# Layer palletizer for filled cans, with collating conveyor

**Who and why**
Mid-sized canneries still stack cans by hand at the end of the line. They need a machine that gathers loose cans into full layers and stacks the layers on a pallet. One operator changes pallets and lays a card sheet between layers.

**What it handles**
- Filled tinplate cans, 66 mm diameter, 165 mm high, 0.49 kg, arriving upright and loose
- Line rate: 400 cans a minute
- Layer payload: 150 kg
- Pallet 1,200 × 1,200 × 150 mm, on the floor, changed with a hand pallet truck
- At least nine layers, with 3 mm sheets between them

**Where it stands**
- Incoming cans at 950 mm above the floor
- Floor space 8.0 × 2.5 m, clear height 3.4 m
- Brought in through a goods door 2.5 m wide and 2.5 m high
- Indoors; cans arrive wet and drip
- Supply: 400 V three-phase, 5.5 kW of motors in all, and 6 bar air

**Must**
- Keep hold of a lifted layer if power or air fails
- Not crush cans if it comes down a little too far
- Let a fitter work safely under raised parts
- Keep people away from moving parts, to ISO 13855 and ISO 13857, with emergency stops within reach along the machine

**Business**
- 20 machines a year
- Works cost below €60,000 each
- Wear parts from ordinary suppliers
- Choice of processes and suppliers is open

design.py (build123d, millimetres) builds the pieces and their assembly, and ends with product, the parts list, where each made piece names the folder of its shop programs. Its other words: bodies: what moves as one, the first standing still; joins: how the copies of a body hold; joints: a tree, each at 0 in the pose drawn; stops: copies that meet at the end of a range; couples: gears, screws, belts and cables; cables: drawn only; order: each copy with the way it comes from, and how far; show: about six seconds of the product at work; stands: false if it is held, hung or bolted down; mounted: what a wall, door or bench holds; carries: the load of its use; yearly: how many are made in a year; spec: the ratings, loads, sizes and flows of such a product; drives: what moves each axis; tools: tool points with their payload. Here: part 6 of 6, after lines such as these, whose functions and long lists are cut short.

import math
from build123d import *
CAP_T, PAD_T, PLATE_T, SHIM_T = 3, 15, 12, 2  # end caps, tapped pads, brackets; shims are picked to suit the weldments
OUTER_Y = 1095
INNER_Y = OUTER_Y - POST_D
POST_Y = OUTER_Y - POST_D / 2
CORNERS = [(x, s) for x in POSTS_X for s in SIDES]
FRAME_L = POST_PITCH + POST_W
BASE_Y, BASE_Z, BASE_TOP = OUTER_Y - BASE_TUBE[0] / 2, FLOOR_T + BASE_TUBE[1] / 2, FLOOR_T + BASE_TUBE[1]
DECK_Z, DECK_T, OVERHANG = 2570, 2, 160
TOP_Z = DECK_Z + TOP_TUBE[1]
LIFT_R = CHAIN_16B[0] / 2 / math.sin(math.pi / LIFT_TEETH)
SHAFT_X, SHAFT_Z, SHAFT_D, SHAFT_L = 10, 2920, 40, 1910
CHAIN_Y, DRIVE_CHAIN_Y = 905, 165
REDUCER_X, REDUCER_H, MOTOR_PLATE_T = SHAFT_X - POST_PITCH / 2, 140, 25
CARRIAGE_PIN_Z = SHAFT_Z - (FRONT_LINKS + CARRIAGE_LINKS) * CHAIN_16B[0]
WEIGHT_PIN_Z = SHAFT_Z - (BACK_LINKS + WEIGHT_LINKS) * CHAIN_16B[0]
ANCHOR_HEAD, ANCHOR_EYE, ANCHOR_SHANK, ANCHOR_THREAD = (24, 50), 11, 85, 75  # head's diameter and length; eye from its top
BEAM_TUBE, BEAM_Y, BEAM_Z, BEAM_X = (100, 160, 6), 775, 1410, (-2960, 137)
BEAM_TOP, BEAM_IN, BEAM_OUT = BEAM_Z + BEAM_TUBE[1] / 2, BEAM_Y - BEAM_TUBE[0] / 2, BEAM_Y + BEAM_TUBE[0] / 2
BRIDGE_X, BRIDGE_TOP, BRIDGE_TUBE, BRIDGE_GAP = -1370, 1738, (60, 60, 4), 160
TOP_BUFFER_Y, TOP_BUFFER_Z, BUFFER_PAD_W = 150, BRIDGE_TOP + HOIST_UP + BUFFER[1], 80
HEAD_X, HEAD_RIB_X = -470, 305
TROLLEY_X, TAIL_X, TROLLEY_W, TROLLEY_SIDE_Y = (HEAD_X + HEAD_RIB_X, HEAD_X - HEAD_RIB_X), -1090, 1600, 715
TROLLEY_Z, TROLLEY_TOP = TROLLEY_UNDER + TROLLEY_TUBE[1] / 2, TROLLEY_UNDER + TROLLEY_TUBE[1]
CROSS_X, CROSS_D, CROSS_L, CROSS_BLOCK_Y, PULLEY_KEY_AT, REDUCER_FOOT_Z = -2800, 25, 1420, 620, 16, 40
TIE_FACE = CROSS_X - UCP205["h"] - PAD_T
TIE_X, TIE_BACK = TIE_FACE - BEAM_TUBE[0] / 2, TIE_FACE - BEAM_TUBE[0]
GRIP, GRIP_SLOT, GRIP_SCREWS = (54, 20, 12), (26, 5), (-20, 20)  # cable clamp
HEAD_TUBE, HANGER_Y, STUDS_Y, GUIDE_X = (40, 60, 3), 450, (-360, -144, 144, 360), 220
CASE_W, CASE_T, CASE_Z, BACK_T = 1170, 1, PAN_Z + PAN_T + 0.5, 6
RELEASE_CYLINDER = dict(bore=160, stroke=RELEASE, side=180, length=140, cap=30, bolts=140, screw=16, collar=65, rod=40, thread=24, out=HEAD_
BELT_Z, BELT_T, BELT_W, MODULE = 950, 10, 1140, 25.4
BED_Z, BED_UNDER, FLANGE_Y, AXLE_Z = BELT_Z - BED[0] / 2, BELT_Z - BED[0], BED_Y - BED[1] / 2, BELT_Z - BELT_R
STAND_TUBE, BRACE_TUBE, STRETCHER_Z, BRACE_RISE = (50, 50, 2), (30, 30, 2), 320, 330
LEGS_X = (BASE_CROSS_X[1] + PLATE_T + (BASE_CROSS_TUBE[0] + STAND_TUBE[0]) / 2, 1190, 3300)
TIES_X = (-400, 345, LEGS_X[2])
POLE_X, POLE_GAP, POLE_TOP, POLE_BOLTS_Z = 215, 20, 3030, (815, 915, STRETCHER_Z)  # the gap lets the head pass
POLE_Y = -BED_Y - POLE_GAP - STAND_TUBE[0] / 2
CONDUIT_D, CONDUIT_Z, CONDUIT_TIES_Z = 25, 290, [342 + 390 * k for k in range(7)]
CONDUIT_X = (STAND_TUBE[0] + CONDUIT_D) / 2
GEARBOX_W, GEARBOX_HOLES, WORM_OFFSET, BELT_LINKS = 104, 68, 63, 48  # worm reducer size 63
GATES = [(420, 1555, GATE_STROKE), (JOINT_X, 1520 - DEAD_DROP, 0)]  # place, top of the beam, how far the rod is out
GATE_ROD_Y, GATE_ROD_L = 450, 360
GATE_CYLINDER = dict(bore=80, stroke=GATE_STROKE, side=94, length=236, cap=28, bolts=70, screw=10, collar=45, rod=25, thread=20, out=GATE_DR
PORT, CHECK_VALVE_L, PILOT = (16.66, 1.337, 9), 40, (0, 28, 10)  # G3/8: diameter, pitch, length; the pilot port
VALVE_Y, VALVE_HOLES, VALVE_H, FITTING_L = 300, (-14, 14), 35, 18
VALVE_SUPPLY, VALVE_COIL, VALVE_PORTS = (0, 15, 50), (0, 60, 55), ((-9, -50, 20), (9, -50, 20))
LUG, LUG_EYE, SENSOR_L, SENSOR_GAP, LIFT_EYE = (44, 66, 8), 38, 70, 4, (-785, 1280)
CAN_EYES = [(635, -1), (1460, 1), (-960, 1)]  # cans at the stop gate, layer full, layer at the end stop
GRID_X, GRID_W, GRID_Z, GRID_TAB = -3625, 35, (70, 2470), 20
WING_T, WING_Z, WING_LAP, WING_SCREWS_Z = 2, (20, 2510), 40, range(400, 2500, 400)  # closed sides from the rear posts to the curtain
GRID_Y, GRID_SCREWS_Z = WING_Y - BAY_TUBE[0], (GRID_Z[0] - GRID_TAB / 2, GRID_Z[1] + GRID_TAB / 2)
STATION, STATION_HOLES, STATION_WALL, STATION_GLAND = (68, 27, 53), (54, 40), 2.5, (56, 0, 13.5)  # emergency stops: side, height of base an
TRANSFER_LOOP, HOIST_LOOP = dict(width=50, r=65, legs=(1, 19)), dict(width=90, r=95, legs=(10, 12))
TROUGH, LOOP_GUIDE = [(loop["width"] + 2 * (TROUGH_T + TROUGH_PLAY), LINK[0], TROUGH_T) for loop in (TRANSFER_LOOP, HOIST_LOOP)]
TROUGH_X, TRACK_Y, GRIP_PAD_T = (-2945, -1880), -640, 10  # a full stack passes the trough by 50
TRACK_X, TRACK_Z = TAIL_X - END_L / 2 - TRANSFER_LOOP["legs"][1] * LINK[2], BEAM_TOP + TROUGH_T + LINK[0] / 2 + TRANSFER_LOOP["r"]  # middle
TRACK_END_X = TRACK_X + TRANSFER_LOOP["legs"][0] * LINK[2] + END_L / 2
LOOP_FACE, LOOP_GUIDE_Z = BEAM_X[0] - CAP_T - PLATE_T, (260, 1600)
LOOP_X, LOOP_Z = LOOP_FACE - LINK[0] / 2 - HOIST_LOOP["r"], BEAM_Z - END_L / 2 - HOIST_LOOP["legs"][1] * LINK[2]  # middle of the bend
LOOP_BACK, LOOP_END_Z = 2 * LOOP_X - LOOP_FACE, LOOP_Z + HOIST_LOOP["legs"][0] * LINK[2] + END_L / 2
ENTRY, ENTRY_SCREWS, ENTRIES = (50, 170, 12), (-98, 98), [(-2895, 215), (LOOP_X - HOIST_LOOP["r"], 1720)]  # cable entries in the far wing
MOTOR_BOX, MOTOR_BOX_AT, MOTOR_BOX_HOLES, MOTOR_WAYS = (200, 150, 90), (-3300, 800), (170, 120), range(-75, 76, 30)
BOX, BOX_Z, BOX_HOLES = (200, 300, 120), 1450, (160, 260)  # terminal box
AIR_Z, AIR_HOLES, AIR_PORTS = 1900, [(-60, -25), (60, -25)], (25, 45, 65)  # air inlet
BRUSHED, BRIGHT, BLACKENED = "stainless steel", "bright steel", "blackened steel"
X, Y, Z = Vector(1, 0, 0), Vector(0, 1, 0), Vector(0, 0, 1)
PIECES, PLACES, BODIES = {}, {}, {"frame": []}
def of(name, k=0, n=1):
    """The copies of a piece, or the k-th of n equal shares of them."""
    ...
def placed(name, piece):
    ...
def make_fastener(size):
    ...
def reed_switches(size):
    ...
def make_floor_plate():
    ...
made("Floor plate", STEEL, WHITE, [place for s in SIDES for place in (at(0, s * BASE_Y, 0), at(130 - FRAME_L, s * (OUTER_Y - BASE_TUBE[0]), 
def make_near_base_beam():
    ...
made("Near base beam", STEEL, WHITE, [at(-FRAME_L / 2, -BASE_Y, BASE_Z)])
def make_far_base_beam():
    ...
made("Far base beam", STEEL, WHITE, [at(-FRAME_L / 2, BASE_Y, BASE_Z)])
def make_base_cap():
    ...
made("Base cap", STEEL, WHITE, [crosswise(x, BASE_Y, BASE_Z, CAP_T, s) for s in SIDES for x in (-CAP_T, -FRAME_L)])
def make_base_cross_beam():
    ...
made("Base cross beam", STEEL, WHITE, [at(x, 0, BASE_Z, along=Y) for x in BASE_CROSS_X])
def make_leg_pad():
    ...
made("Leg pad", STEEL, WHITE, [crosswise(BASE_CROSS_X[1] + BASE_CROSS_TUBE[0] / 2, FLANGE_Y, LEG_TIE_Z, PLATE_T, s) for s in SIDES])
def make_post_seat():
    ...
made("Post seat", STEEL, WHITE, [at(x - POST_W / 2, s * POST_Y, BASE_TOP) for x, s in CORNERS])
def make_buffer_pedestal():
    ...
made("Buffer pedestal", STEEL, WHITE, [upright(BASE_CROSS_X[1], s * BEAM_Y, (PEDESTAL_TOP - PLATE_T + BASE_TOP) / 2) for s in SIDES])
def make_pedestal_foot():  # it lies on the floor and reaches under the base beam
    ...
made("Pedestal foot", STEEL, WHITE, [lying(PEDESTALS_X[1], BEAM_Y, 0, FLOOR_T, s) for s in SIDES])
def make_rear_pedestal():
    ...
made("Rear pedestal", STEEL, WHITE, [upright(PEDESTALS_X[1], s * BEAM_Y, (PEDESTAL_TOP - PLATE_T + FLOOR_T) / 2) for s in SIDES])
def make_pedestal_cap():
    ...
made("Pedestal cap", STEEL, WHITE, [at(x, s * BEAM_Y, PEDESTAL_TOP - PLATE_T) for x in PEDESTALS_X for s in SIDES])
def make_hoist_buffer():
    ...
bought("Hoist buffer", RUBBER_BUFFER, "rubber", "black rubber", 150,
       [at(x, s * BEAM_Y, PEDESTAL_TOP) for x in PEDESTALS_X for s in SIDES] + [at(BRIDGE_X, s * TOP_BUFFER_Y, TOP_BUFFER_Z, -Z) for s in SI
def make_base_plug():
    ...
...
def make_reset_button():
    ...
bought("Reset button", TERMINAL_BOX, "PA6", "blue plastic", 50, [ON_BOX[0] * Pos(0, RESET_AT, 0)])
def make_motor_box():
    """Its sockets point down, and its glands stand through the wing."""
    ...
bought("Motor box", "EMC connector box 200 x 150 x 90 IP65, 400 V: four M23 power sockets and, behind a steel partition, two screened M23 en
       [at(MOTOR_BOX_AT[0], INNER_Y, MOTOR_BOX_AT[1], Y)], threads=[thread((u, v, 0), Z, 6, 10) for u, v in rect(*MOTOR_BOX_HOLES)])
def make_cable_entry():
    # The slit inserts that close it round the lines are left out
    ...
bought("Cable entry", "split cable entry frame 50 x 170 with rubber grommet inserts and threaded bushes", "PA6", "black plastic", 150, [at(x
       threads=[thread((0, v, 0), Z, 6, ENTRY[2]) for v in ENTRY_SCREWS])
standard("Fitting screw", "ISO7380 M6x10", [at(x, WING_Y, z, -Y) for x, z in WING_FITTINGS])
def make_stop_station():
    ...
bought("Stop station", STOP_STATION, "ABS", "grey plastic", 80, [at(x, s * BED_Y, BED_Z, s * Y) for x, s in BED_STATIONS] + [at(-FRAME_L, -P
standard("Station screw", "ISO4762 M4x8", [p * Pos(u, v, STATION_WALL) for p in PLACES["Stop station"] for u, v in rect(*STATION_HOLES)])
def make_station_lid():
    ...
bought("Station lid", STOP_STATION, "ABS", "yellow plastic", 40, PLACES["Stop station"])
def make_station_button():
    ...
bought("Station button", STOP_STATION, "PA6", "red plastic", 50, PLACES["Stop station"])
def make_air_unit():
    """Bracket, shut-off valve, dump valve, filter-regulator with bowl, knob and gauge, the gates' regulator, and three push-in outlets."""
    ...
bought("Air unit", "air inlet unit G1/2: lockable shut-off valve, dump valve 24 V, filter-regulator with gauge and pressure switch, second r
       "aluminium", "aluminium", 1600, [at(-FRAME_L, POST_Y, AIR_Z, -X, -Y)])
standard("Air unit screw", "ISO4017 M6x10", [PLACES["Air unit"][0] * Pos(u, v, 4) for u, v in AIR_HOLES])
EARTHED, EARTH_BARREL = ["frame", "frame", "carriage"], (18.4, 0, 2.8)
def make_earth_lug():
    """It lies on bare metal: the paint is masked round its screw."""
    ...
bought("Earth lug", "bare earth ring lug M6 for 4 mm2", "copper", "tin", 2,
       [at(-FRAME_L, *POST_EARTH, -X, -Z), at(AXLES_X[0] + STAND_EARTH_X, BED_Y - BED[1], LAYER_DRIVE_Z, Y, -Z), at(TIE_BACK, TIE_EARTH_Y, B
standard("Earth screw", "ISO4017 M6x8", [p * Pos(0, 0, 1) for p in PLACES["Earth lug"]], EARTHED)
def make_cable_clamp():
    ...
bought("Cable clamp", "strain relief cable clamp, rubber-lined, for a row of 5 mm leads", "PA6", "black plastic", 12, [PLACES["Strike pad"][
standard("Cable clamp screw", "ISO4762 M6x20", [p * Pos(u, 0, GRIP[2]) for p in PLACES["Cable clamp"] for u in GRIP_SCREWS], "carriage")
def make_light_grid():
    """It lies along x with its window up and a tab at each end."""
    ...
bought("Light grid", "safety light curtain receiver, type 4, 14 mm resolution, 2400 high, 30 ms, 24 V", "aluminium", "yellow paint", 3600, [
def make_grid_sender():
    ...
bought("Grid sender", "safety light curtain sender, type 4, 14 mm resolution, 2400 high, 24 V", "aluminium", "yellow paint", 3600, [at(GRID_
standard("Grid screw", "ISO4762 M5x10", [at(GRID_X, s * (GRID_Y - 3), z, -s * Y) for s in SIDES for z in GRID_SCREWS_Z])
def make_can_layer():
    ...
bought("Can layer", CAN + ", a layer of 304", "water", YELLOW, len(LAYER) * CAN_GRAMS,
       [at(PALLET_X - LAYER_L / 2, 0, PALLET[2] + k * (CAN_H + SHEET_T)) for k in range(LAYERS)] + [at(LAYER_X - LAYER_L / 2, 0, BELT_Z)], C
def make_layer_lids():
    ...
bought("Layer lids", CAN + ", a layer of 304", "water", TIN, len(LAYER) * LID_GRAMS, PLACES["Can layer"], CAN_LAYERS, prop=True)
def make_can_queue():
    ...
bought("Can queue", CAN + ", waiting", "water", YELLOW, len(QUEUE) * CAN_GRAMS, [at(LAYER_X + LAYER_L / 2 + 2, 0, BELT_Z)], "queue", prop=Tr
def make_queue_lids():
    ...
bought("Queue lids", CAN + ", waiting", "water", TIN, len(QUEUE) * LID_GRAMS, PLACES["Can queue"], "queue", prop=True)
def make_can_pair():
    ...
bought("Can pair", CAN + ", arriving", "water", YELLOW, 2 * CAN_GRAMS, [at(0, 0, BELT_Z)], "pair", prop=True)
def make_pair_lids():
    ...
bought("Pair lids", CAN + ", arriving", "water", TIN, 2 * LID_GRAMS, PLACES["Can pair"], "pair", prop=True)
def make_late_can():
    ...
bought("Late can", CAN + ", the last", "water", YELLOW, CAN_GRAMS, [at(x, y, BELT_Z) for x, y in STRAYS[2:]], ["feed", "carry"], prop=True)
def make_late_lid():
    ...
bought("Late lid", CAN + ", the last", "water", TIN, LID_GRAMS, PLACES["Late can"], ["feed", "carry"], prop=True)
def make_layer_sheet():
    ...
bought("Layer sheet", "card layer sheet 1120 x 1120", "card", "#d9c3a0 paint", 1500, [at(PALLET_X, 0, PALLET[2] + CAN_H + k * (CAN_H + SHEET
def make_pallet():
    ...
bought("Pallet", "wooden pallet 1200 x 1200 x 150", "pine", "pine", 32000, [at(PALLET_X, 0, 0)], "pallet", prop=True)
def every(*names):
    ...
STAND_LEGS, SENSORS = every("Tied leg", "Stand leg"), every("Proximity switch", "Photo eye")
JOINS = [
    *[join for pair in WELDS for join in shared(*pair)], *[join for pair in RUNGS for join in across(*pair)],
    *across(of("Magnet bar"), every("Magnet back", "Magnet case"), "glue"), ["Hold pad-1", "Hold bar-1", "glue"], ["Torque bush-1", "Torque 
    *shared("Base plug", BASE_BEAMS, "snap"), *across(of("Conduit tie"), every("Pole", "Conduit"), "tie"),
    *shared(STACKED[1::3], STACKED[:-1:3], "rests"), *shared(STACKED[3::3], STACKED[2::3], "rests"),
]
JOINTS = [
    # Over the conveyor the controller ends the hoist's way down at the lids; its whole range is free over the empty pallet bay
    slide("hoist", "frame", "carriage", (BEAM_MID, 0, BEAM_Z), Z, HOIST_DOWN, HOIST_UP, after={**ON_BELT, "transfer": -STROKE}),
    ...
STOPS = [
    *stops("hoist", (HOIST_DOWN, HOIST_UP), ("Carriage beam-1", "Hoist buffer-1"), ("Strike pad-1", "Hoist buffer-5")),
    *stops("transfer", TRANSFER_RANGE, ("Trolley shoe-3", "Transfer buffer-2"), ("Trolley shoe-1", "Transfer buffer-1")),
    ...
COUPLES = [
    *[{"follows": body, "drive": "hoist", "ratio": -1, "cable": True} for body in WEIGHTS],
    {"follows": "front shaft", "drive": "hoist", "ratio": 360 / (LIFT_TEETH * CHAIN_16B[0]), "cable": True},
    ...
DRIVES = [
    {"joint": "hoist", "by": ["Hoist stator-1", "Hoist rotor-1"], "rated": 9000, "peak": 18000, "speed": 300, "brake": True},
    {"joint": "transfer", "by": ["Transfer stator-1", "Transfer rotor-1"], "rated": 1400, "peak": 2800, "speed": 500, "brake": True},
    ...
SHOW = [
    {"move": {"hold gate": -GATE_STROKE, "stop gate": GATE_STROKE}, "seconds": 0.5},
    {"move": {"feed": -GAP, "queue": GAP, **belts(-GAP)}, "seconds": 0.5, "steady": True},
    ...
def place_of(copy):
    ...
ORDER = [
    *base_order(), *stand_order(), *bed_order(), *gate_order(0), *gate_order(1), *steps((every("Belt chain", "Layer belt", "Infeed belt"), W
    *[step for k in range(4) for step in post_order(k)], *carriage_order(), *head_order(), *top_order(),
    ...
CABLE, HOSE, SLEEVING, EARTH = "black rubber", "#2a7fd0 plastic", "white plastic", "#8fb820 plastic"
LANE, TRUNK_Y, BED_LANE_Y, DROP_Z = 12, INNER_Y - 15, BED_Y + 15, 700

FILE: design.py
BENDS = {"hoist loop": HOIST_LOOP["r"] - 1, "transfer loop": TRANSFER_LOOP["r"] - 1}


def to(x=None, y=None, z=None):
    return (x, y, z)


def cable(d, finish, *runs):
    """A run is a body and the corners along which the cable is tied to it; between two runs the cable hangs free."""
    through = []
    for body, *marks in runs:
        corners, r = [Vector(marks[0])], BENDS.get(body, 3.5 * d)
        for mark in marks[1:]:
            corners.append(Vector(*[last if new is None else new for last, new in zip(corners[-1], mark)]))
        for k, (p, q) in enumerate(zip(corners, corners[1:])):
            way = (q - p).normalized()
            through += [[body, list(point), list(way)] for point in (p + way * r * (k > 0), q - way * r * (k < len(corners) - 2))]
    return {"d": d, "finish": finish, "through": through}


def port(copy, point, way, lead):
    """The corner that lies straight before a socket or port of a copy, and that port."""
    return [tuple((place_of(copy) * Pos(Vector(point) + way * out)).position) for out in (lead, 0)]


def sensor_lead(copy):
    return port(copy, (0, 0, SENSOR_L), Z, 20)


def terminal(gland, shift=0):
    u, s, out = GLANDS[gland]
    return (-FRAME_L - out, POST_Y - u + shift, BOX_Z + s * (STRIP_AT + TERMINAL_L / 2))


def trunk(start, lane, *marks, y=TRUNK_Y):
    """Down the far rear post, through the wing's lower entry and along the far base beam."""
    return ["frame", start, *marks, to(z=DROP_Z), (ENTRIES[0][0] - 10, INNER_Y + 60 + 8 * lane, DROP_Z - 200), to(z=BASE_TOP + 15 + LANE * lane), to(y=y)]


def up_the_post(start, lane, z):
    """From the terminal box, past the air unit and the lock."""
    return ["frame", start, to(z=BOX_Z + 200 + 7 * lane), to(y=OUTER_Y - 2 - 6 * lane), to(z=z)]


def motor_lead(k, y):
    """From a gland of the motor box to the plane y."""
    gland = port("Motor box-1", (MOTOR_WAYS[k], 0, -GLAND_L / 2), -Z, 0)[1]
    return ["frame", gland, to(y=y)]


def belt_lead(k, lane):
    return [*motor_lead(k, BEAM_Y + 25), to(z=BASE_TOP + 15 + LANE * lane), to(x=LOOP_X, y=TRUNK_Y)]


def along_stand(lane):
    return [to(x=100 + LANE * lane), to(y=BED_LANE_Y), to(z=STRETCHER_Z - 80 + LANE * lane)]


def air_outlet(k):
    return port("Air unit-1", (45 + FITTING_L, 0, AIR_PORTS[k]), X, 44)[::-1]


def lift_chain_line(k):
    x, y = CORNERS[k][0] + SHAFT_X, CORNERS[k][1] * CHAIN_Y
    over = [["frame", [x + LIFT_R * math.cos(a), y, SHAFT_Z + LIFT_R * math.sin(a)], [-math.sin(a), 0, math.cos(a)]] for a in (0, math.pi / 2, math.pi)]
    return {"d": 14, "finish": BLACKENED, "through": [["carriage", [x + LIFT_R, y, CARRIAGE_PIN_Z + ANCHOR_EYE], [0, 0, 1]], *over, [WEIGHTS[k], [x - LIFT_R, y, WEIGHT_PIN_Z + ANCHOR_EYE], [0, 0, -1]]]}


def cylinder_lines(body, valve_copy, cylinder_copy, size, lower=FITTING_L):
    """Two tubes from the valve, and the two reed switches' leads to its plug; lower is the length of the lower port's fitting."""
    ports = ((size["cap"] / 2, lower), (size["length"] - size["cap"] / 2, FITTING_L))
    ends = [port(cylinder_copy, (0, size["side"] / 2 + length, z), Y, lower - length + 33) for z, length in ports]
    lines = [cable(8, HOSE, [body, port(valve_copy, start, -Y, 0)[1], to(y=end[0][1] + 70 * (body == "frame")), *end]) for start, end in zip(VALVE_PORTS, ends)]
    for k, switch in enumerate(reed_switches(size)):
        _, plug = port(valve_copy, (-14, 55 + 10 * k, 12), -X, 0)
        lines.append(cable(3, CABLE, [body, *port(cylinder_copy, switch, -X, 12 + 4 * k)[::-1], to(z=plug[2]), to(y=plug[1]), plug]))
    return lines


def gate_cables(k):
    (x, top, _), valve_copy = GATES[k], f"Gate valve-{k + 1}"

    def over_upright(start, lane, shift, arch, end):
        up_the_leg = [to(x=LEGS_X[1] + shift), to(z=BED_UNDER - 40 - shift)] * k
        bow = [to(z=top - 340), (x + 70 + shift, BED_LANE_Y + 115, top - 150), to(z=top - 95)] if k else [to(z=top - 35)]
        rising = [*start, *along_stand(lane), *up_the_leg, to(x=x + shift + 35 * (1 - k)), *bow]  # beside the plunger
        return [rising, ["frame", (x + 35, GATE_ROD_Y + 70 - 90 * k, top + arch[k]), to(y=GATE_ROD_Y - 30 * k)], ["frame", *port(valve_copy, end, Z, 10)]]

    return [
        cable(7, CABLE, *over_upright(trunk(terminal(3, 8 * k - 4), 4 + k), 4 + k, -8, (22, 85), VALVE_COIL)),
        cable(10, CABLE, *over_upright(trunk(air_outlet(k)[0], 7 + k, air_outlet(k)[1]), 7 + k, 8, (34, 125), VALVE_SUPPLY)),
        *cylinder_lines("frame", valve_copy, f"Gate cylinder-{k + 1}", GATE_CYLINDER, CHECK_VALVE_L),
        cable(4, HOSE, ["frame", port(f"Gate check valve-{k + 1}", PILOT, Y, 0)[1], to(z=top + GATE_CYLINDER["length"] - GATE_CYLINDER["cap"] / 2 - 8)]),  # pilot line, to a tee in the upper port
    ]


def to_entry(start, level, lane):
    """From the terminal box through the wing's upper entry."""
    x, z = ENTRIES[1]
    return ["frame", start, to(z=z - 60 + LANE * level), to(x=x, y=INNER_Y + 55), to(y=BEAM_Y + lane)]


def to_carriage(d, way_in, lane, *marks, then=(), finish=CABLE):
    """Down the loop's guide, through the hoist's energy chain and up onto the far beam."""
    y, r = BEAM_Y + lane, HOIST_LOOP["r"]
    loop = ["hoist loop", (LOOP_X - r, y, LOOP_Z), to(z=LOOP_Z - r), to(x=LOOP_X + r), to(z=LOOP_Z)]
    return cable(d, finish, [*way_in, to(z=LOOP_END_Z)], loop, ["carriage", (LOOP_X + r, y, BEAM_Z), *marks], *then)


def to_transfer(d, k, lane, *marks):
    return to_carriage(d, [*motor_lead(k, BEAM_Y + lane), to(z=LOOP_GUIDE_Z[1] + 50), to(x=ENTRIES[1][0])], lane, *marks)


def to_head(d, way_in, lane, *last):
    """Across the tie, under the trough, round its end, back through the transfer's energy chain, and round the trolley's near side."""
    u, r, over, under = 10 * (lane - 1), TRANSFER_LOOP["r"], BEAM_TOP + TROUGH[1] + 8, BEAM_TOP - 18
    y = TRACK_Y - u
    along_trough = [to(z=over), to(x=TIE_X + 10 + u), to(y=y + 80), to(x=CROSS_X - 10), to(x=CROSS_X + 50, z=under), to(x=CROSS_X + 130, y=y),
                    to(x=TROUGH_X[1] + 170), to(z=under + 72), to(x=TROUGH_X[1] + 95), to(x=TROUGH_X[1] + 25, z=TRACK_Z - r), to(x=TRACK_END_X)]
    loop = ["transfer loop", (TRACK_X, y, TRACK_Z - r), to(x=TRACK_X - r), to(z=TRACK_Z + r), to(x=TRACK_X)]
    on_trolley = ["trolley", (TAIL_X, y, TRACK_Z + r), to(x=TAIL_X + 70), (TAIL_X + 220, -TROLLEY_SIDE_Y - u, TROLLEY_TOP + 6), to(x=TROLLEY_X[0] - 60 + u), to(y=-HANGER_Y, z=TROLLEY_Z), to(y=-120)]
    return to_carriage(d, way_in, HEAD_LANES[lane], *along_trough, then=[loop, on_trolley, *last])


def beam_switch(copy, way):
    """Across the tie, along the near beam, up the cheek, between the bridge's tubes and down the far cheek."""
    (before, socket), u, y, lane = sensor_lead(copy), 4 * way, BEAM_OUT + 8, 4 + 3 * way
    under_pad, top = BRIDGE_TOP - PAD_T - GRIP_SLOT[1] / 2, BRIDGE_TOP + 10
    up = [to(z=BEAM_TOP + TROUGH[1] + 8), to(x=TIE_X - 20 + u), to(y=-y), to(x=CROSS_X, z=BEAM_TOP + 14 + u), to(x=-2150 + u), to(z=BEAM_Z + u), to(x=BRIDGE_X - 285 - u), (BRIDGE_X - 150 - u, -y, top)]
    over = [to(y=85 - y + u), to(x=BRIDGE_X - u), to(y=300 - y, z=under_pad), to(y=0), to(y=TOP_BUFFER_Y / 2, z=under_pad - 5), to(y=y - 300), to(y=y - 85, z=top), to(x=BRIDGE_X + 150 * way), to(y=y)]
    return to_carriage(5, to_entry(terminal(7, u), 3 + way, lane), lane, *up, *over, (BRIDGE_X + 240 * way, y, BEAM_TOP), to(x=socket[0] - 60 * way), to(z=socket[2]), to(y=before[1]), before, socket)


def far_eye(copy, *way):
    """Up a leg of the stand and along the bed's far side."""
    before, socket = sensor_lead(copy)
    return cable(5, CABLE, [*way, to(y=before[1], z=before[2]), before, socket])


def to_hoist(d, k, lane, socket):
    u = 14 * lane
    up_the_wing = [*motor_lead(k, BEAM_Y + 20), to(z=MOTOR_BOX_AT[1] + 150), to(y=TRUNK_Y, z=MOTOR_BOX_AT[1] + 300), to(z=WING_Z[1] - 120 - u), to(x=-FRAME_L - 19 - u)]
    return cable(d, CABLE, [*up_the_wing, to(z=TOP_Z + 20 + u), to(y=300 + u), to(x=REAR_X - 140), to(z=DECK_Z + d), to(x=REDUCER_X - 600), to(z=socket[0][2]), *socket])


def over_the_top(start, lane, y):
    """To the near rear post, behind the top frame's cross beam."""
    return [*up_the_post(start, lane, DECK_Z + 10 * lane), to(x=-FRAME_L - 5, y=INNER_Y), to(y=y)]


def to_grid(s, *way):
    """Along the wing's upper edge, and down to the curtain's socket."""
    x, y = GRID_X + GRID_W / 2, s * (GRID_Y - GRID_W / 2)
    return cable(5, CABLE, [*way, to(x=x + 40), to(y=y), to(z=GRID_Z[1] - 20), to(x=x)])


def station_gland(k, s):
    x, y, z = STATION_GLAND
    return port(f"Stop station-{k}", (s * x, y, z), s * X, 30)


BELT_TERMINALS = [port(copy, (185, WORM_OFFSET, GEARBOX_W / 2 + 120), Z, 60) for copy in of("Belt gearmotor")]
LIMITS, GATE_EYE, LIFT_LEAD = [sensor_lead(copy) for copy in SENSORS[:2]], sensor_lead("Photo eye-1"), sensor_lead("Photo eye-4")
EARTHS = [port(copy, EARTH_BARREL, X, 30) for copy in of("Earth lug")]
HEAD_LANES, OVER_WING = (-13, -22, -33), WING_Z[1] + 10
FEED_SOCKET = port("Heavy connector-1", (-BOX[0] / 2 - 12, 0, 60), -X, 100)

# The cabinet is left out. It holds the isolator, a breaker for each drive, the PLC, both servo drives, two inverters and two safety relays.
# A braking resistor on the hoist drive, 500 W and 5 kW for 3 s, with a thermal switch, takes the energy of lowering and stopping.
# Its four motor and two encoder cables plug into the motor box, each into a socket of its own, with the screens carried through.
# Only the control cable comes down the pole, to the heavy connector: 14 mm, with 24 V, earth, the I/O bus and the safety circuits.
# 400 V from the hoist drive, 8 A, 16 A peak, 4 x 2.5 mm2: hoist motor. One more pair, 24 V 1.2 A from the drive's brake output, lifts its brake.
# 400 V from the transfer drive, 3 A, 6 A peak, 4 x 1.5 mm2: transfer motor. One more pair, 24 V 0.5 A, lifts its brake.
# 400 V from the inverters, 2 A each, 4 x 1.5 mm2: the two belt motors.
# Each of the four motor cables has a further pair, from the motor's thermal protector to its drive's trip input. Each encoder has a screened cable, 5 V 0.2 A.
# Earth: the fourth core of each motor cable, and a 4 mm2 wire each to the frame, the conveyor's stand and the carriage.
# 24 V 5 A from the cabinet's supply, fused 4 A, to the light curtain and the I/O module: three valve coils of 3 W;
# as inputs five proximity switches, six reed switches and the pressure switch.
# Six stop buttons, both contacts of each in series, go to the first safety relay. It feeds the dump valve's coil by a lead of its own.
# On a stop the air is dumped, all four drives brake, and after 0.15 s their torque is taken off and both brakes close (stop category 1).
# The curtain's two outputs go to the second relay, which stops hoist, transfer and layer belt in the same way; the air and the infeed stay on.
# Neither relay closes again until the reset button is pressed, which can't be reached from inside. Pallets and layer sheets are brought in through the curtain.
# Air from the inlet unit, 6 bar to the head and 1.5 bar to the gates: a 10 mm hose to each of the three valves, and two 8 mm tubes from each valve to its cylinder.
# Without air or current the magnets stay down and the gates stay up.
# Fixed runs are tied to the steelwork; the ties are left out
CABLES = [
    cable(14, SLEEVING, ["frame", (POLE_X + CONDUIT_X, POLE_Y, POLE_TOP), to(z=CONDUIT_Z - 80), to(TIES_X[1], POLE_Y - 45), to(z=STRETCHER_Z + 35), to(y=TRUNK_Y - 26), to(z=BASE_TOP + 16),
                         to(x=ENTRIES[0][0]), to(y=FEED_SOCKET[0][1]), *FEED_SOCKET]),
    to_hoist(14, 0, 0, port("Hoist motor-1", (-330, 0, 120), Z, 70)),
    to_hoist(8, 5, 1, port("Hoist encoder-1", (-452, 0, 75), Z, 60)),
    to_transfer(12, 3, 31, to(z=BEAM_TOP + 26), to(x=TIE_FACE - 8), to(y=260), *port("Transfer motor-1", (0, 62, 220), Y, 100)),
    to_transfer(8, 4, 18, to(z=BEAM_TOP + 20), to(x=TIE_FACE - 20), to(y=220), *port("Transfer encoder-1", (0, 62, 298), Y, 70)),
    cable(10, CABLE, [*belt_lead(1, 2), to(x=BELT_TERMINALS[0][0][0]), to(y=BELT_TERMINALS[0][0][1]), *BELT_TERMINALS[0]]),
    cable(10, CABLE, [*belt_lead(2, 6), *along_stand(6), to(x=LEGS_X[1] + 20), to(z=BED_UNDER - 62), to(x=BELT_TERMINALS[1][0][0]), to(y=BELT_TERMINALS[1][0][1]), *BELT_TERMINALS[1]]),
    *gate_cables(0), *gate_cables(1),
    to_head(5, to_entry(terminal(8, -4), 0, HEAD_LANES[0]), 0, ["trolley", *sensor_lead("Proximity switch-5")]),
    to_head(7, to_entry(terminal(8, 3), 1, HEAD_LANES[1]), 1, ["head", *port("Head valve-1", VALVE_COIL, Z, 110)]),
    to_head(10, ["frame", *air_outlet(2), to(x=LOOP_FACE), to(x=LOOP_X, y=INNER_Y + 55), to(x=ENTRIES[1][0]), to(z=ENTRIES[1][1] + 50), to(y=BEAM_Y + HEAD_LANES[2])], 2,
            ["head", *port("Head valve-1", VALVE_SUPPLY, Z, 115)]),
    *cylinder_lines("head", "Head valve-1", "Release cylinder-1", RELEASE_CYLINDER),
    beam_switch("Proximity switch-3", 1), beam_switch("Proximity switch-4", -1),
    cable(5, CABLE, [*trunk(terminal(0, 5), 0), to(x=LIMITS[0][0][0]), to(y=LIMITS[0][0][1]), *LIMITS[0]]),
    cable(5, CABLE, [*up_the_post(terminal(13), 5, OVER_WING), to(y=TRUNK_Y), to(x=LIMITS[1][0][0]), to(y=LIMITS[1][0][1]), *LIMITS[1]]),
    cable(5, CABLE, [*trunk(terminal(4), 3), *along_stand(3), to(x=GATE_EYE[0][0] + 45), to(z=BED_UNDER - 4), to(y=-BELT_W / 2 - 5), to(z=GATE_EYE[0][2]), to(y=GATE_EYE[0][1]), *GATE_EYE]),
    far_eye("Photo eye-2", *trunk(terminal(4, 5), 9), *along_stand(9), to(x=LEGS_X[1] - 20), to(z=BELT_Z - 15), to(x=CAN_EYES[1][0] - 90)),
    far_eye("Photo eye-3", *trunk(terminal(4, -5), 10), to(x=LEGS_X[0]), to(y=BED_LANE_Y), to(z=BED_Z)),
    cable(5, CABLE, [*trunk(terminal(0, -5), 1), to(x=LIFT_LEAD[0][0]), to(y=LIFT_LEAD[0][1]), *LIFT_LEAD]),
    *[cable(5, CABLE, [*up_the_post(terminal(10 + k), k, AIR_Z + 110), *port("Air unit-1", (-27, 70, 33 + 14 * k), Y, 40)]) for k in range(2)],  # pressure switch, dump valve
    to_grid(1, *up_the_post(terminal(12, 5), 2, OVER_WING + 6), to(y=INNER_Y)),
    to_grid(-1, *over_the_top(terminal(12), 3, -INNER_Y), to(z=OVER_WING)),
    cable(6, CABLE, [*over_the_top(terminal(12, -5), 4, -POST_Y), to(z=AIR_Z), *station_gland(5, 1)]),
    cable(6, CABLE, [*trunk(terminal(2), 1, y=TRUNK_Y - LANE), *along_stand(1), to(x=LEGS_X[1] - 30), to(z=BED_UNDER - 15), to(x=station_gland(1, -1)[0][0]), *station_gland(1, -1)]),
    cable(6, CABLE, ["frame", *station_gland(1, 1)[::-1], to(z=BED_UNDER - 5), to(x=station_gland(2, -1)[0][0]), *station_gland(2, -1)]),
    cable(6, CABLE, ["frame", station_gland(2, 1)[1], to(x=station_gland(3, -1)[0][0]), to(z=BED_UNDER - 8), to(y=station_gland(3, -1)[0][1]), *station_gland(3, -1)]),
    cable(6, CABLE, ["frame", *station_gland(3, 1)[::-1], to(z=BED_UNDER - 20), to(x=station_gland(4, 1)[0][0]), *station_gland(4, 1)]),
    cable(4, EARTH, ["frame", terminal(14), to(z=BOX_Z + 190), to(x=EARTHS[0][1][0], z=BOX_Z + 225), EARTHS[0][1]]),
    cable(4, EARTH, [*trunk(terminal(0), 11), to(x=EARTHS[1][1][0]), to(y=EARTHS[1][1][1]), EARTHS[1][1]]),
    to_carriage(4, to_entry(terminal(9), 5, -6), -6, to(z=BEAM_TOP - 20), to(y=BEAM_IN - 40), *EARTHS[2], finish=EARTH),
    *[lift_chain_line(k) for k in range(4)],
]

def fasteners(name):
    return placed(name, make_fastener(PIECES[name]["bought"]))


if __name__ == "__main__":
    assembly = Compound(children=[
        *placed("Floor plate", make_floor_plate()),  # Floor plate
        *placed("Near base beam", make_near_base_beam()),  # Near base beam
        *placed("Far base beam", make_far_base_beam()),  # Far base beam
        *placed("Base cap", make_base_cap()),  # Base cap
        *placed("Base cross beam", make_base_cross_beam()),  # Base cross beam
        *placed("Leg pad", make_leg_pad()),  # Leg pad
        *placed("Post seat", make_post_seat()),  # Post seat
        *placed("Buffer pedestal", make_buffer_pedestal()),  # Buffer pedestal
        *placed("Pedestal foot", make_pedestal_foot()),  # Pedestal foot
        *placed("Rear pedestal", make_rear_pedestal()),  # Rear pedestal
        *placed("Pedestal cap", make_pedestal_cap()),  # Pedestal cap
        *placed("Hoist buffer", make_hoist_buffer()),  # Hoist buffer
        *placed("Base plug", make_base_plug()),  # Base plug
        *placed("Near front post", make_near_front_post()),  # Near front post
        *placed("Far front post", make_far_front_post()),  # Far front post
        *placed("Near rear post", make_near_rear_post()),  # Near rear post
        *placed("Far rear post", make_far_rear_post()),  # Far rear post
        *placed("Post foot", make_post_foot()),  # Post foot
        *placed("Post cap", make_post_cap()),  # Post cap
        *placed("Post lip", make_post_lip()),  # Post lip
        *placed("Post cover", make_post_cover()),  # Post cover
        *fasteners("Cover screw"),  # Cover screw
        *fasteners("Foot bolt"),  # Foot bolt
        *fasteners("Cap bolt"),  # Cap bolt
        *placed("Hoist rail", make_hoist_rail()),  # Hoist rail
        *fasteners("Hoist rail screw"),  # Hoist rail screw
        *placed("Lock block", make_lock_block()),  # Lock block
        *placed("Lock pin", make_lock_pin()),  # Lock pin
        *placed("Weight sole", make_weight_sole()),  # Weight sole
        *placed("Weight plate", make_weight_plate()),  # Weight plate
        *placed("Weight shoe", make_weight_shoe()),  # Weight shoe
        *placed("Weight hanger", make_weight_hanger()),  # Weight hanger
        *fasteners("Weight bolt"),  # Weight bolt
        *fasteners("Weight nut"),  # Weight nut
        *placed("Chain anchor", make_chain_anchor()),  # Chain anchor
        *fasteners("Weight lock nut"),  # Weight lock nut
        *placed("Top beam", make_top_beam()),  # Top beam
        *placed("Top cap", make_top_cap()),  # Top cap
        *placed("Top cross beam", make_top_cross_beam()),  # Top cross beam
        *placed("Deck bearer", make_deck_bearer()),  # Deck bearer
        *placed("Buffer pad", make_buffer_pad()),  # Buffer pad
        *placed("Top seat", make_top_seat()),  # Top seat
        *placed("Deck sheet", make_deck_sheet()),  # Deck sheet
        *placed("Bearing shelf", make_bearing_shelf()),  # Bearing shelf
        *placed("Shelf gusset", make_shelf_gusset()),  # Shelf gusset
        *placed("Bearing arm", make_bearing_arm()),  # Bearing arm
        *placed("Arm sleeve", make_arm_sleeve()),  # Arm sleeve
        *placed("Arm cap", make_arm_cap()),  # Arm cap
        *placed("Motor plate", make_motor_plate()),  # Motor plate
        *placed("Riser", make_riser()),  # Riser
        *fasteners("Pillow washer"),  # Pillow washer
        *fasteners("Shelf bolt"),  # Shelf bolt
        *fasteners("Arm bolt"),  # Arm bolt
        *fasteners("Pillow nut"),  # Pillow nut
        *placed("Pillow block", make_pillow_block()),  # Pillow block
        *placed("Pillow ring", make_pillow_ring()),  # Pillow ring
        *fasteners("Pillow grub screw"),  # Pillow grub screw
        *placed("Hoist shaft", make_hoist_shaft()),  # Hoist shaft
        *placed("Lift sprocket", make_lift_sprocket()),  # Lift sprocket
        *placed("Drive sprocket", make_drive_sprocket()),  # Drive sprocket
        *placed("Hoist key", make_hoist_key()),  # Hoist key
        *fasteners("Sprocket set screw"),  # Sprocket set screw
        *placed("Drive key", make_drive_key()),  # Drive key
        *placed("Motor sprocket", make_motor_sprocket()),  # Motor sprocket
        *fasteners("Motor set screw"),  # Motor set screw
        *placed("Drive chain", make_drive_chain()),  # Drive chain
        *placed("Rider bracket", make_rider_bracket()),  # Rider bracket
        *placed("Chain rider", make_chain_rider()),  # Chain rider
        *fasteners("Rider bolt"),  # Rider bolt
        *fasteners("Rider washer"),  # Rider washer
        *fasteners("Rider nut"),  # Rider nut
        *placed("Lift chain", make_lift_chain()),  # Lift chain
        *placed("Carriage chain", make_carriage_chain()),  # Carriage chain
        *placed("Weight chain", make_weight_chain()),  # Weight chain
        *placed("Hoist reducer", make_hoist_reducer()),  # Hoist reducer
        *fasteners("Reducer screw"),  # Reducer screw
        *placed("Hoist output", make_hoist_output()),  # Hoist output
        *placed("Hoist motor", make_hoist_motor()),  # Hoist motor
        *placed("Hoist stator", make_hoist_stator()),  # Hoist stator
        *placed("Hoist rotor", make_hoist_rotor()),  # Hoist rotor
        *placed("Hoist brake", make_hoist_brake()),  # Hoist brake
        *placed("Hoist encoder", make_hoist_encoder()),  # Hoist encoder
        *placed("Carriage beam", make_carriage_beam()),  # Carriage beam
        *placed("Carriage cap", make_carriage_cap()),  # Carriage cap
        *placed("Carriage tie", make_carriage_tie()),  # Carriage tie
        *placed("Slider pad", make_slider_pad()),  # Slider pad
        *placed("Cheek pad", make_cheek_pad()),  # Cheek pad
        *placed("Bridge cheek", make_bridge_cheek()),  # Bridge cheek
        *fasteners("Cheek screw"),  # Cheek screw
        *placed("Bridge tube", make_bridge_tube()),  # Bridge tube
        *placed("Bridge end", make_bridge_end()),  # Bridge end
        *placed("Strike pad", make_strike_pad()),  # Strike pad
        *placed("Hoist block", make_hoist_block()),  # Hoist block
        *fasteners("Hoist block screw"),  # Hoist block screw
        *placed("Slider back", make_slider_back()),  # Slider back
        *placed("Slider cheek", make_slider_cheek()),  # Slider cheek
        *fasteners("Slider washer"),  # Slider washer
        *fasteners("Slider screw"),  # Slider screw
        *placed("Slider shim", make_slider_shim()),  # Slider shim
        *placed("Slider shelf", make_slider_shelf()),  # Slider shelf
        *fasteners("Anchor nut"),  # Anchor nut
        *placed("Slider gusset", make_slider_gusset()),  # Slider gusset
        *placed("Transfer rail", make_transfer_rail()),  # Transfer rail
        *fasteners("Transfer rail screw"),  # Transfer rail screw
        *placed("Stop lug", make_stop_lug()),  # Stop lug
        *placed("Transfer buffer", make_transfer_buffer()),  # Transfer buffer
        *placed("Drive pad", make_drive_pad()),  # Drive pad
        *fasteners("Drive pad washer"),  # Drive pad washer
        *fasteners("Drive pad screw"),  # Drive pad screw
        *placed("Cross bearing", make_cross_bearing()),  # Cross bearing
        *placed("Cross ring", make_cross_ring()),  # Cross ring
        *fasteners("Cross grub screw"),  # Cross grub screw
        *placed("Cross shaft", make_cross_shaft()),  # Cross shaft
        *placed("Cross key", make_cross_key()),  # Cross key
        *placed("Transfer reducer", make_transfer_reducer()),  # Transfer reducer
        *placed("Transfer output", make_transfer_output()),  # Transfer output
        *placed("Transfer motor", make_transfer_motor()),  # Transfer motor
        *placed("Transfer stator", make_transfer_stator()),  # Transfer stator
        *placed("Transfer rotor", make_transfer_rotor()),  # Transfer rotor
        *placed("Transfer brake", make_transfer_brake()),  # Transfer brake
        *placed("Transfer encoder", make_transfer_encoder()),  # Transfer encoder
        *placed("Drive pulley", make_drive_pulley()),  # Drive pulley
        *fasteners("Pulley set screw"),  # Pulley set screw
        *placed("Idler pulley", make_idler_pulley()),  # Idler pulley
        *placed("Idler hub", make_idler_hub()),  # Idler hub
        *fasteners("Idler bolt"),  # Idler bolt
        *placed("Idler pad", make_idler_pad()),  # Idler pad
        *placed("Transfer belt", make_transfer_belt()),  # Transfer belt
        *placed("Belt clamp", make_belt_clamp()),  # Belt clamp
        *fasteners("Clamp screw"),  # Clamp screw
        *placed("Transfer block", make_transfer_block()),  # Transfer block
        *fasteners("Transfer block screw"),  # Transfer block screw
        *placed("Trolley shoe", make_trolley_shoe()),  # Trolley shoe
        *placed("Trolley cross tube", make_trolley_cross_tube()),  # Trolley cross tube
        *placed("Trolley tail tube", make_trolley_tail_tube()),  # Trolley tail tube
        *placed("Trolley long side", make_trolley_long_side()),  # Trolley long side
        *placed("Trolley short side", make_trolley_short_side()),  # Trolley short side
        *placed("Clamp hanger", make_clamp_hanger()),  # Clamp hanger
        *placed("Clamp foot", make_clamp_foot()),  # Clamp foot
        *placed("Switch dog", make_switch_dog()),  # Switch dog
        *placed("Hanger lug", make_hanger_lug()),  # Hanger lug
        *placed("Hanger bush", make_hanger_bush()),  # Hanger bush
        *fasteners("Hanger bush screw"),  # Hanger bush screw
        *placed("Hanger rod", make_hanger_rod()),  # Hanger rod
        *placed("Float sleeve", make_float_sleeve()),  # Float sleeve
        *fasteners("Sleeve set screw"),  # Sleeve set screw
        *placed("Hanger disc", make_hanger_disc()),  # Hanger disc
        *fasteners("Disc screw"),  # Disc screw
        *fasteners("Hanger screw"),  # Hanger screw
        *placed("Head end tube", make_head_end_tube()),  # Head end tube
        *placed("Head side tube", make_head_side_tube()),  # Head side tube
        *placed("Head cross tube", make_head_cross_tube()),  # Head cross tube
        *placed("Head half tube", make_head_half_tube()),  # Head half tube
        *placed("Head sleeve", make_head_sleeve()),  # Head sleeve
        *placed("Hanger sleeve", make_hanger_sleeve()),  # Hanger sleeve
        *placed("Head bridge", make_head_bridge()),  # Head bridge
        *placed("Pan strap", make_pan_strap()),  # Pan strap
        *fasteners("Pan screw"),  # Pan screw
        *placed("Stripper pan", make_stripper_pan()),  # Stripper pan
        *placed("Head skirt", make_head_skirt()),  # Head skirt
        *placed("Pan stud", make_pan_stud()),  # Pan stud
        *fasteners("Stud nut"),  # Stud nut
        *placed("Release cylinder", make_release_cylinder()),  # Release cylinder
        *fasteners("Release screw"),  # Release screw
        *placed("Release cap", make_release_cap()),  # Release cap
        *placed("Release rod", make_release_rod()),  # Release rod
        *fasteners("Release nut"),  # Release nut
        *placed("Head valve", make_head_valve()),  # Head valve
        *fasteners("Head valve screw"),  # Head valve screw
        *placed("Magnet bush", make_magnet_bush()),  # Magnet bush
        *fasteners("Magnet bush screw"),  # Magnet bush screw
        *placed("Magnet back", make_magnet_back()),  # Magnet back
        *placed("Long rib", make_long_rib()),  # Long rib
        *placed("Short rib", make_short_rib()),  # Short rib
        *placed("Tie rib", make_tie_rib()),  # Tie rib
        *placed("Magnet boss", make_magnet_boss()),  # Magnet boss
        *placed("Magnet rod", make_magnet_rod()),  # Magnet rod
        *fasteners("Magnet rod screw"),  # Magnet rod screw
        *placed("Magnet bar", make_magnet_bar()),  # Magnet bar
        *placed("Magnet case", make_magnet_case()),  # Magnet case
        *placed("Tied leg", make_tied_leg()),  # Tied leg
        *fasteners("Leg tie bolt"),  # Leg tie bolt
        *placed("Stand leg", make_stand_leg()),  # Stand leg
        *placed("Stretcher", make_stretcher()),  # Stretcher
        *placed("Stand tie", make_stand_tie()),  # Stand tie
        *placed("Stand spine", make_stand_spine()),  # Stand spine
        *placed("Stand brace", make_stand_brace()),  # Stand brace
        *placed("Leg plate", make_leg_plate()),  # Leg plate
        *fasteners("Leg bolt"),  # Leg bolt
        *placed("Leg sole", make_leg_sole()),  # Leg sole
        *placed("Levelling foot", make_levelling_foot()),  # Levelling foot
        *fasteners("Foot nut"),  # Foot nut
        *placed("Pole", make_pole()),  # Pole
        *fasteners("Pole bolt"),  # Pole bolt
        *fasteners("Pole tie bolt"),  # Pole tie bolt
        *fasteners("Pole nut"),  # Pole nut
        *placed("Pole spacer", make_pole_spacer()),  # Pole spacer
        *placed("Leg sleeve", make_leg_sleeve()),  # Leg sleeve
        *placed("Conduit", make_conduit()),  # Conduit
        *placed("Conduit tie", make_conduit_tie()),  # Conduit tie
        *placed("Near layer side", make_near_layer_side()),  # Near layer side
        *placed("Far layer side", make_far_layer_side()),  # Far layer side
        *placed("Near infeed side", make_near_infeed_side()),  # Near infeed side
        *placed("Far infeed side", make_far_infeed_side()),  # Far infeed side
        *placed("Bed spacer", make_bed_spacer()),  # Bed spacer
        *placed("Return rod", make_return_rod()),  # Return rod
        *fasteners("Bed bolt"),  # Bed bolt
        *placed("Layer strip", make_layer_strip()),  # Layer strip
        *placed("Layer carrier", make_layer_carrier()),  # Layer carrier
        *placed("Infeed strip", make_infeed_strip()),  # Infeed strip
        *placed("Infeed carrier", make_infeed_carrier()),  # Infeed carrier
        *fasteners("Strip screw"),  # Strip screw
        *placed("Splice plate", make_splice_plate()),  # Splice plate
        *fasteners("Splice bolt"),  # Splice bolt
        *placed("Dead plate ear", make_dead_plate_ear()),  # Dead plate ear
        *fasteners("Dead plate washer"),  # Dead plate washer
        *fasteners("Dead plate screw"),  # Dead plate screw
        *placed("Dead plate bar", make_dead_plate_bar()),  # Dead plate bar
        *placed("Dead plate", make_dead_plate()),  # Dead plate
        *placed("Belt axle", make_belt_axle()),  # Belt axle
        *placed("Axle collar", make_axle_collar()),  # Axle collar
        *placed("Tail shaft", make_tail_shaft()),  # Tail shaft
        *placed("Layer shaft", make_layer_shaft()),  # Layer shaft
        *placed("Infeed shaft", make_infeed_shaft()),  # Infeed shaft
        *placed("Belt wheel", make_belt_wheel()),  # Belt wheel
        *fasteners("Wheel set screw"),  # Wheel set screw
        *placed("Layer belt", make_layer_belt()),  # Layer belt
        *placed("Infeed belt", make_infeed_belt()),  # Infeed belt
        *placed("Bracket bearing", make_bracket_bearing()),  # Bracket bearing
        *fasteners("Bracket bolt"),  # Bracket bolt
        *fasteners("Bracket nut"),  # Bracket nut
        *placed("Bracket seal", make_bracket_seal()),  # Bracket seal
        *placed("Bracket ring", make_bracket_ring()),  # Bracket ring
        *fasteners("Bracket grub screw"),  # Bracket grub screw
        *placed("Belt gearmotor", make_belt_gearmotor()),  # Belt gearmotor
        *fasteners("Gearmotor washer"),  # Gearmotor washer
        *fasteners("Gearmotor bolt"),  # Gearmotor bolt
        *placed("Worm wheel", make_worm_wheel()),  # Worm wheel
        *fasteners("Worm set screw"),  # Worm set screw
        *placed("Torque arm", make_torque_arm()),  # Torque arm
        *placed("Torque plate", make_torque_plate()),  # Torque plate
        *fasteners("Torque plate bolt"),  # Torque plate bolt
        *placed("Torque post", make_torque_post()),  # Torque post
        *placed("Torque bush", make_torque_bush()),  # Torque bush
        *fasteners("Torque washer"),  # Torque washer
        *fasteners("Torque bolt"),  # Torque bolt
        *placed("Gearmotor plate", make_gearmotor_plate()),  # Gearmotor plate
        *placed("Stub shaft", make_stub_shaft()),  # Stub shaft
        *placed("Belt key", make_belt_key()),  # Belt key
        *placed("Belt sprocket", make_belt_sprocket()),  # Belt sprocket
        *fasteners("Belt set screw"),  # Belt set screw
        *placed("Belt chain", make_belt_chain()),  # Belt chain
        *placed("Guide face", make_guide_face()),  # Guide face
        *placed("Guide holder", make_guide_holder()),  # Guide holder
        *placed("Guide splice", make_guide_splice()),  # Guide splice
        *fasteners("Guide splice screw"),  # Guide splice screw
        *placed("Guide post", make_guide_post()),  # Guide post
        *fasteners("Guide post bolt"),  # Guide post bolt
        *placed("Guide pin", make_guide_pin()),  # Guide pin
        *placed("Star knob", make_star_knob()),  # Star knob
        *placed("End stop", make_end_stop()),  # End stop
        *fasteners("End stop bolt"),  # End stop bolt
        *fasteners("End stop nut"),  # End stop nut
        *placed("Standoff", make_standoff()),  # Standoff
        *placed("Gate foot", make_gate_foot()),  # Gate foot
        *fasteners("Gate foot screw"),  # Gate foot screw
        *fasteners("Gate foot nut"),  # Gate foot nut
        *placed("Gate upright", make_gate_upright()),  # Gate upright
        *fasteners("Upright washer"),  # Upright washer
        *fasteners("Upright screw"),  # Upright screw
        *placed("Gate shoe", make_gate_shoe()),  # Gate shoe
        *placed("Shoe washer", make_shoe_washer()),  # Shoe washer
        *fasteners("Shoe screw"),  # Shoe screw
        *placed("Gate plunger", make_gate_plunger()),  # Gate plunger
        *placed("Upright rib", make_upright_rib()),  # Upright rib
        *placed("Gate beam", make_gate_beam()),  # Gate beam
        *placed("Gate end", make_gate_end()),  # Gate end
        *placed("Gate gusset", make_gate_gusset()),  # Gate gusset
        *placed("Gate cylinder", make_gate_cylinder()),  # Gate cylinder
        *fasteners("Gate cylinder screw"),  # Gate cylinder screw
        *placed("Gate check valve", make_gate_check_valve()),  # Gate check valve
        *placed("Gate cap", make_gate_cap()),  # Gate cap
        *placed("Gate piston", make_gate_piston()),  # Gate piston
        *placed("Floating joint", make_floating_joint()),  # Floating joint
        *fasteners("Piston nut"),  # Piston nut
        *placed("Stop bar", make_stop_bar()),  # Stop bar
        *placed("Hold bar", make_hold_bar()),  # Hold bar
        *placed("Gate rod", make_gate_rod()),  # Gate rod
        *fasteners("Gate rod screw"),  # Gate rod screw
        *placed("Gate bush", make_gate_bush()),  # Gate bush
        *fasteners("Gate bush screw"),  # Gate bush screw
        *placed("Stop comb", make_stop_comb()),  # Stop comb
        *placed("Comb washer", make_comb_washer()),  # Comb washer
        *fasteners("Comb screw"),  # Comb screw
        *placed("Hold pad", make_hold_pad()),  # Hold pad
        *placed("Gate valve", make_gate_valve()),  # Gate valve
        *fasteners("Gate valve screw"),  # Gate valve screw
        *placed("Guard rail", make_guard_rail()),  # Guard rail
        *placed("Guard stile", make_guard_stile()),  # Guard stile
        *placed("Long guard bar", make_long_guard_bar()),  # Long guard bar
        *placed("Short guard bar", make_short_guard_bar()),  # Short guard bar
        *placed("Guard tab", make_guard_tab()),  # Guard tab
        *fasteners("Guard screw"),  # Guard screw
        *placed("Guard shim", make_guard_shim()),  # Guard shim
        *placed("Guard mesh", make_guard_mesh()),  # Guard mesh
        *placed("Pallet guide", make_pallet_guide()),  # Pallet guide
        *placed("Pallet flare", make_pallet_flare()),  # Pallet flare
        *placed("Pallet stop", make_pallet_stop()),  # Pallet stop
        *placed("Bay strap", make_bay_strap()),  # Bay strap
        *fasteners("Bay bolt"),  # Bay bolt
        *placed("Bay foot", make_bay_foot()),  # Bay foot
        *placed("Near wing", make_near_wing()),  # Near wing
        *placed("Far wing", make_far_wing()),  # Far wing
        *fasteners("Wing screw"),  # Wing screw
        *placed("Wing post", make_wing_post()),  # Wing post
        *placed("Wing foot", make_wing_foot()),  # Wing foot
        *placed("Chain trough", make_chain_trough()),  # Chain trough
        *fasteners("Trough screw"),  # Trough screw
        *placed("Grip pad", make_grip_pad()),  # Grip pad
        *placed("Transfer energy chain", make_transfer_energy_chain()),  # Transfer energy chain
        *placed("Transfer chain end", make_transfer_chain_end()),  # Transfer chain end
        *placed("Loop guide", make_loop_guide()),  # Loop guide
        *placed("Loop post", make_loop_post()),  # Loop post
        *placed("Loop pad", make_loop_pad()),  # Loop pad
        *placed("Hoist energy chain", make_hoist_energy_chain()),  # Hoist energy chain
        *placed("Hoist chain end", make_hoist_chain_end()),  # Hoist chain end
        *fasteners("Chain end bolt"),  # Chain end bolt
        *fasteners("Chain end nut"),  # Chain end nut
        *fasteners("Chain end screw"),  # Chain end screw
        *placed("Sensor lug", make_sensor_lug()),  # Sensor lug
        *placed("Beam lug", make_beam_lug()),  # Beam lug
        *placed("Proximity switch", make_proximity_switch()),  # Proximity switch
        *placed("Photo eye", make_photo_eye()),  # Photo eye
        *placed("Sensor nut", make_sensor_nut()),  # Sensor nut
        *placed("Contact flag", make_contact_flag()),  # Contact flag
        *placed("Terminal box", make_terminal_box()),  # Terminal box
        *fasteners("Box screw"),  # Box screw
        *placed("Terminal strip", make_terminal_strip()),  # Terminal strip
        *placed("IO module", make_io_module()),  # IO module
        *placed("Heavy connector", make_heavy_connector()),  # Heavy connector
        *placed("Box lid", make_box_lid()),  # Box lid
        *placed("Stop button", make_stop_button()),  # Stop button
        *placed("Reset button", make_reset_button()),  # Reset button
        *placed("Motor box", make_motor_box()),  # Motor box
        *placed("Cable entry", make_cable_entry()),  # Cable entry
        *fasteners("Fitting screw"),  # Fitting screw
        *placed("Stop station", make_stop_station()),  # Stop station
        *fasteners("Station screw"),  # Station screw
        *placed("Station lid", make_station_lid()),  # Station lid
        *placed("Station button", make_station_button()),  # Station button
        *placed("Air unit", make_air_unit()),  # Air unit
        *fasteners("Air unit screw"),  # Air unit screw
        *placed("Earth lug", make_earth_lug()),  # Earth lug
        *fasteners("Earth screw"),  # Earth screw
        *placed("Cable clamp", make_cable_clamp()),  # Cable clamp
        *fasteners("Cable clamp screw"),  # Cable clamp screw
        *placed("Light grid", make_light_grid()),  # Light grid
        *placed("Grid sender", make_grid_sender()),  # Grid sender
        *fasteners("Grid screw"),  # Grid screw
        *placed("Can layer", make_can_layer()),  # Can layer
        *placed("Layer lids", make_layer_lids()),  # Layer lids
        *placed("Can queue", make_can_queue()),  # Can queue
        *placed("Queue lids", make_queue_lids()),  # Queue lids
        *placed("Can pair", make_can_pair()),  # Can pair
        *placed("Pair lids", make_pair_lids()),  # Pair lids
        *placed("Late can", make_late_can()),  # Late can
        *placed("Late lid", make_late_lid()),  # Late lid
        *placed("Layer sheet", make_layer_sheet()),  # Layer sheet
        *placed("Pallet", make_pallet()),  # Pallet
    ])

product = {
    "name": "Four-post can layer palletizer with collating conveyor",
    "yearly": 20,
    "pieces": PIECES,
    "bodies": BODIES,
    "joins": JOINS,
    "joints": JOINTS,
    "stops": STOPS,
    "couples": COUPLES,
    "drives": DRIVES,
    "tools": [{"on": "Magnet case-1", "at": [HEAD_X, 0, CASE_Z], "payload_kg": 150}],
    "cables": CABLES,
    "order": ORDER,
    "show": SHOW,
    "carries": [{"on": ["Magnet back-1"], "newtons": 1470}],
    "stands": False,
    "mounted": every("Floor plate", "Wing foot"),
    "spec": {"grams": 3100000, "volts": 400, "watts": 5500},
}
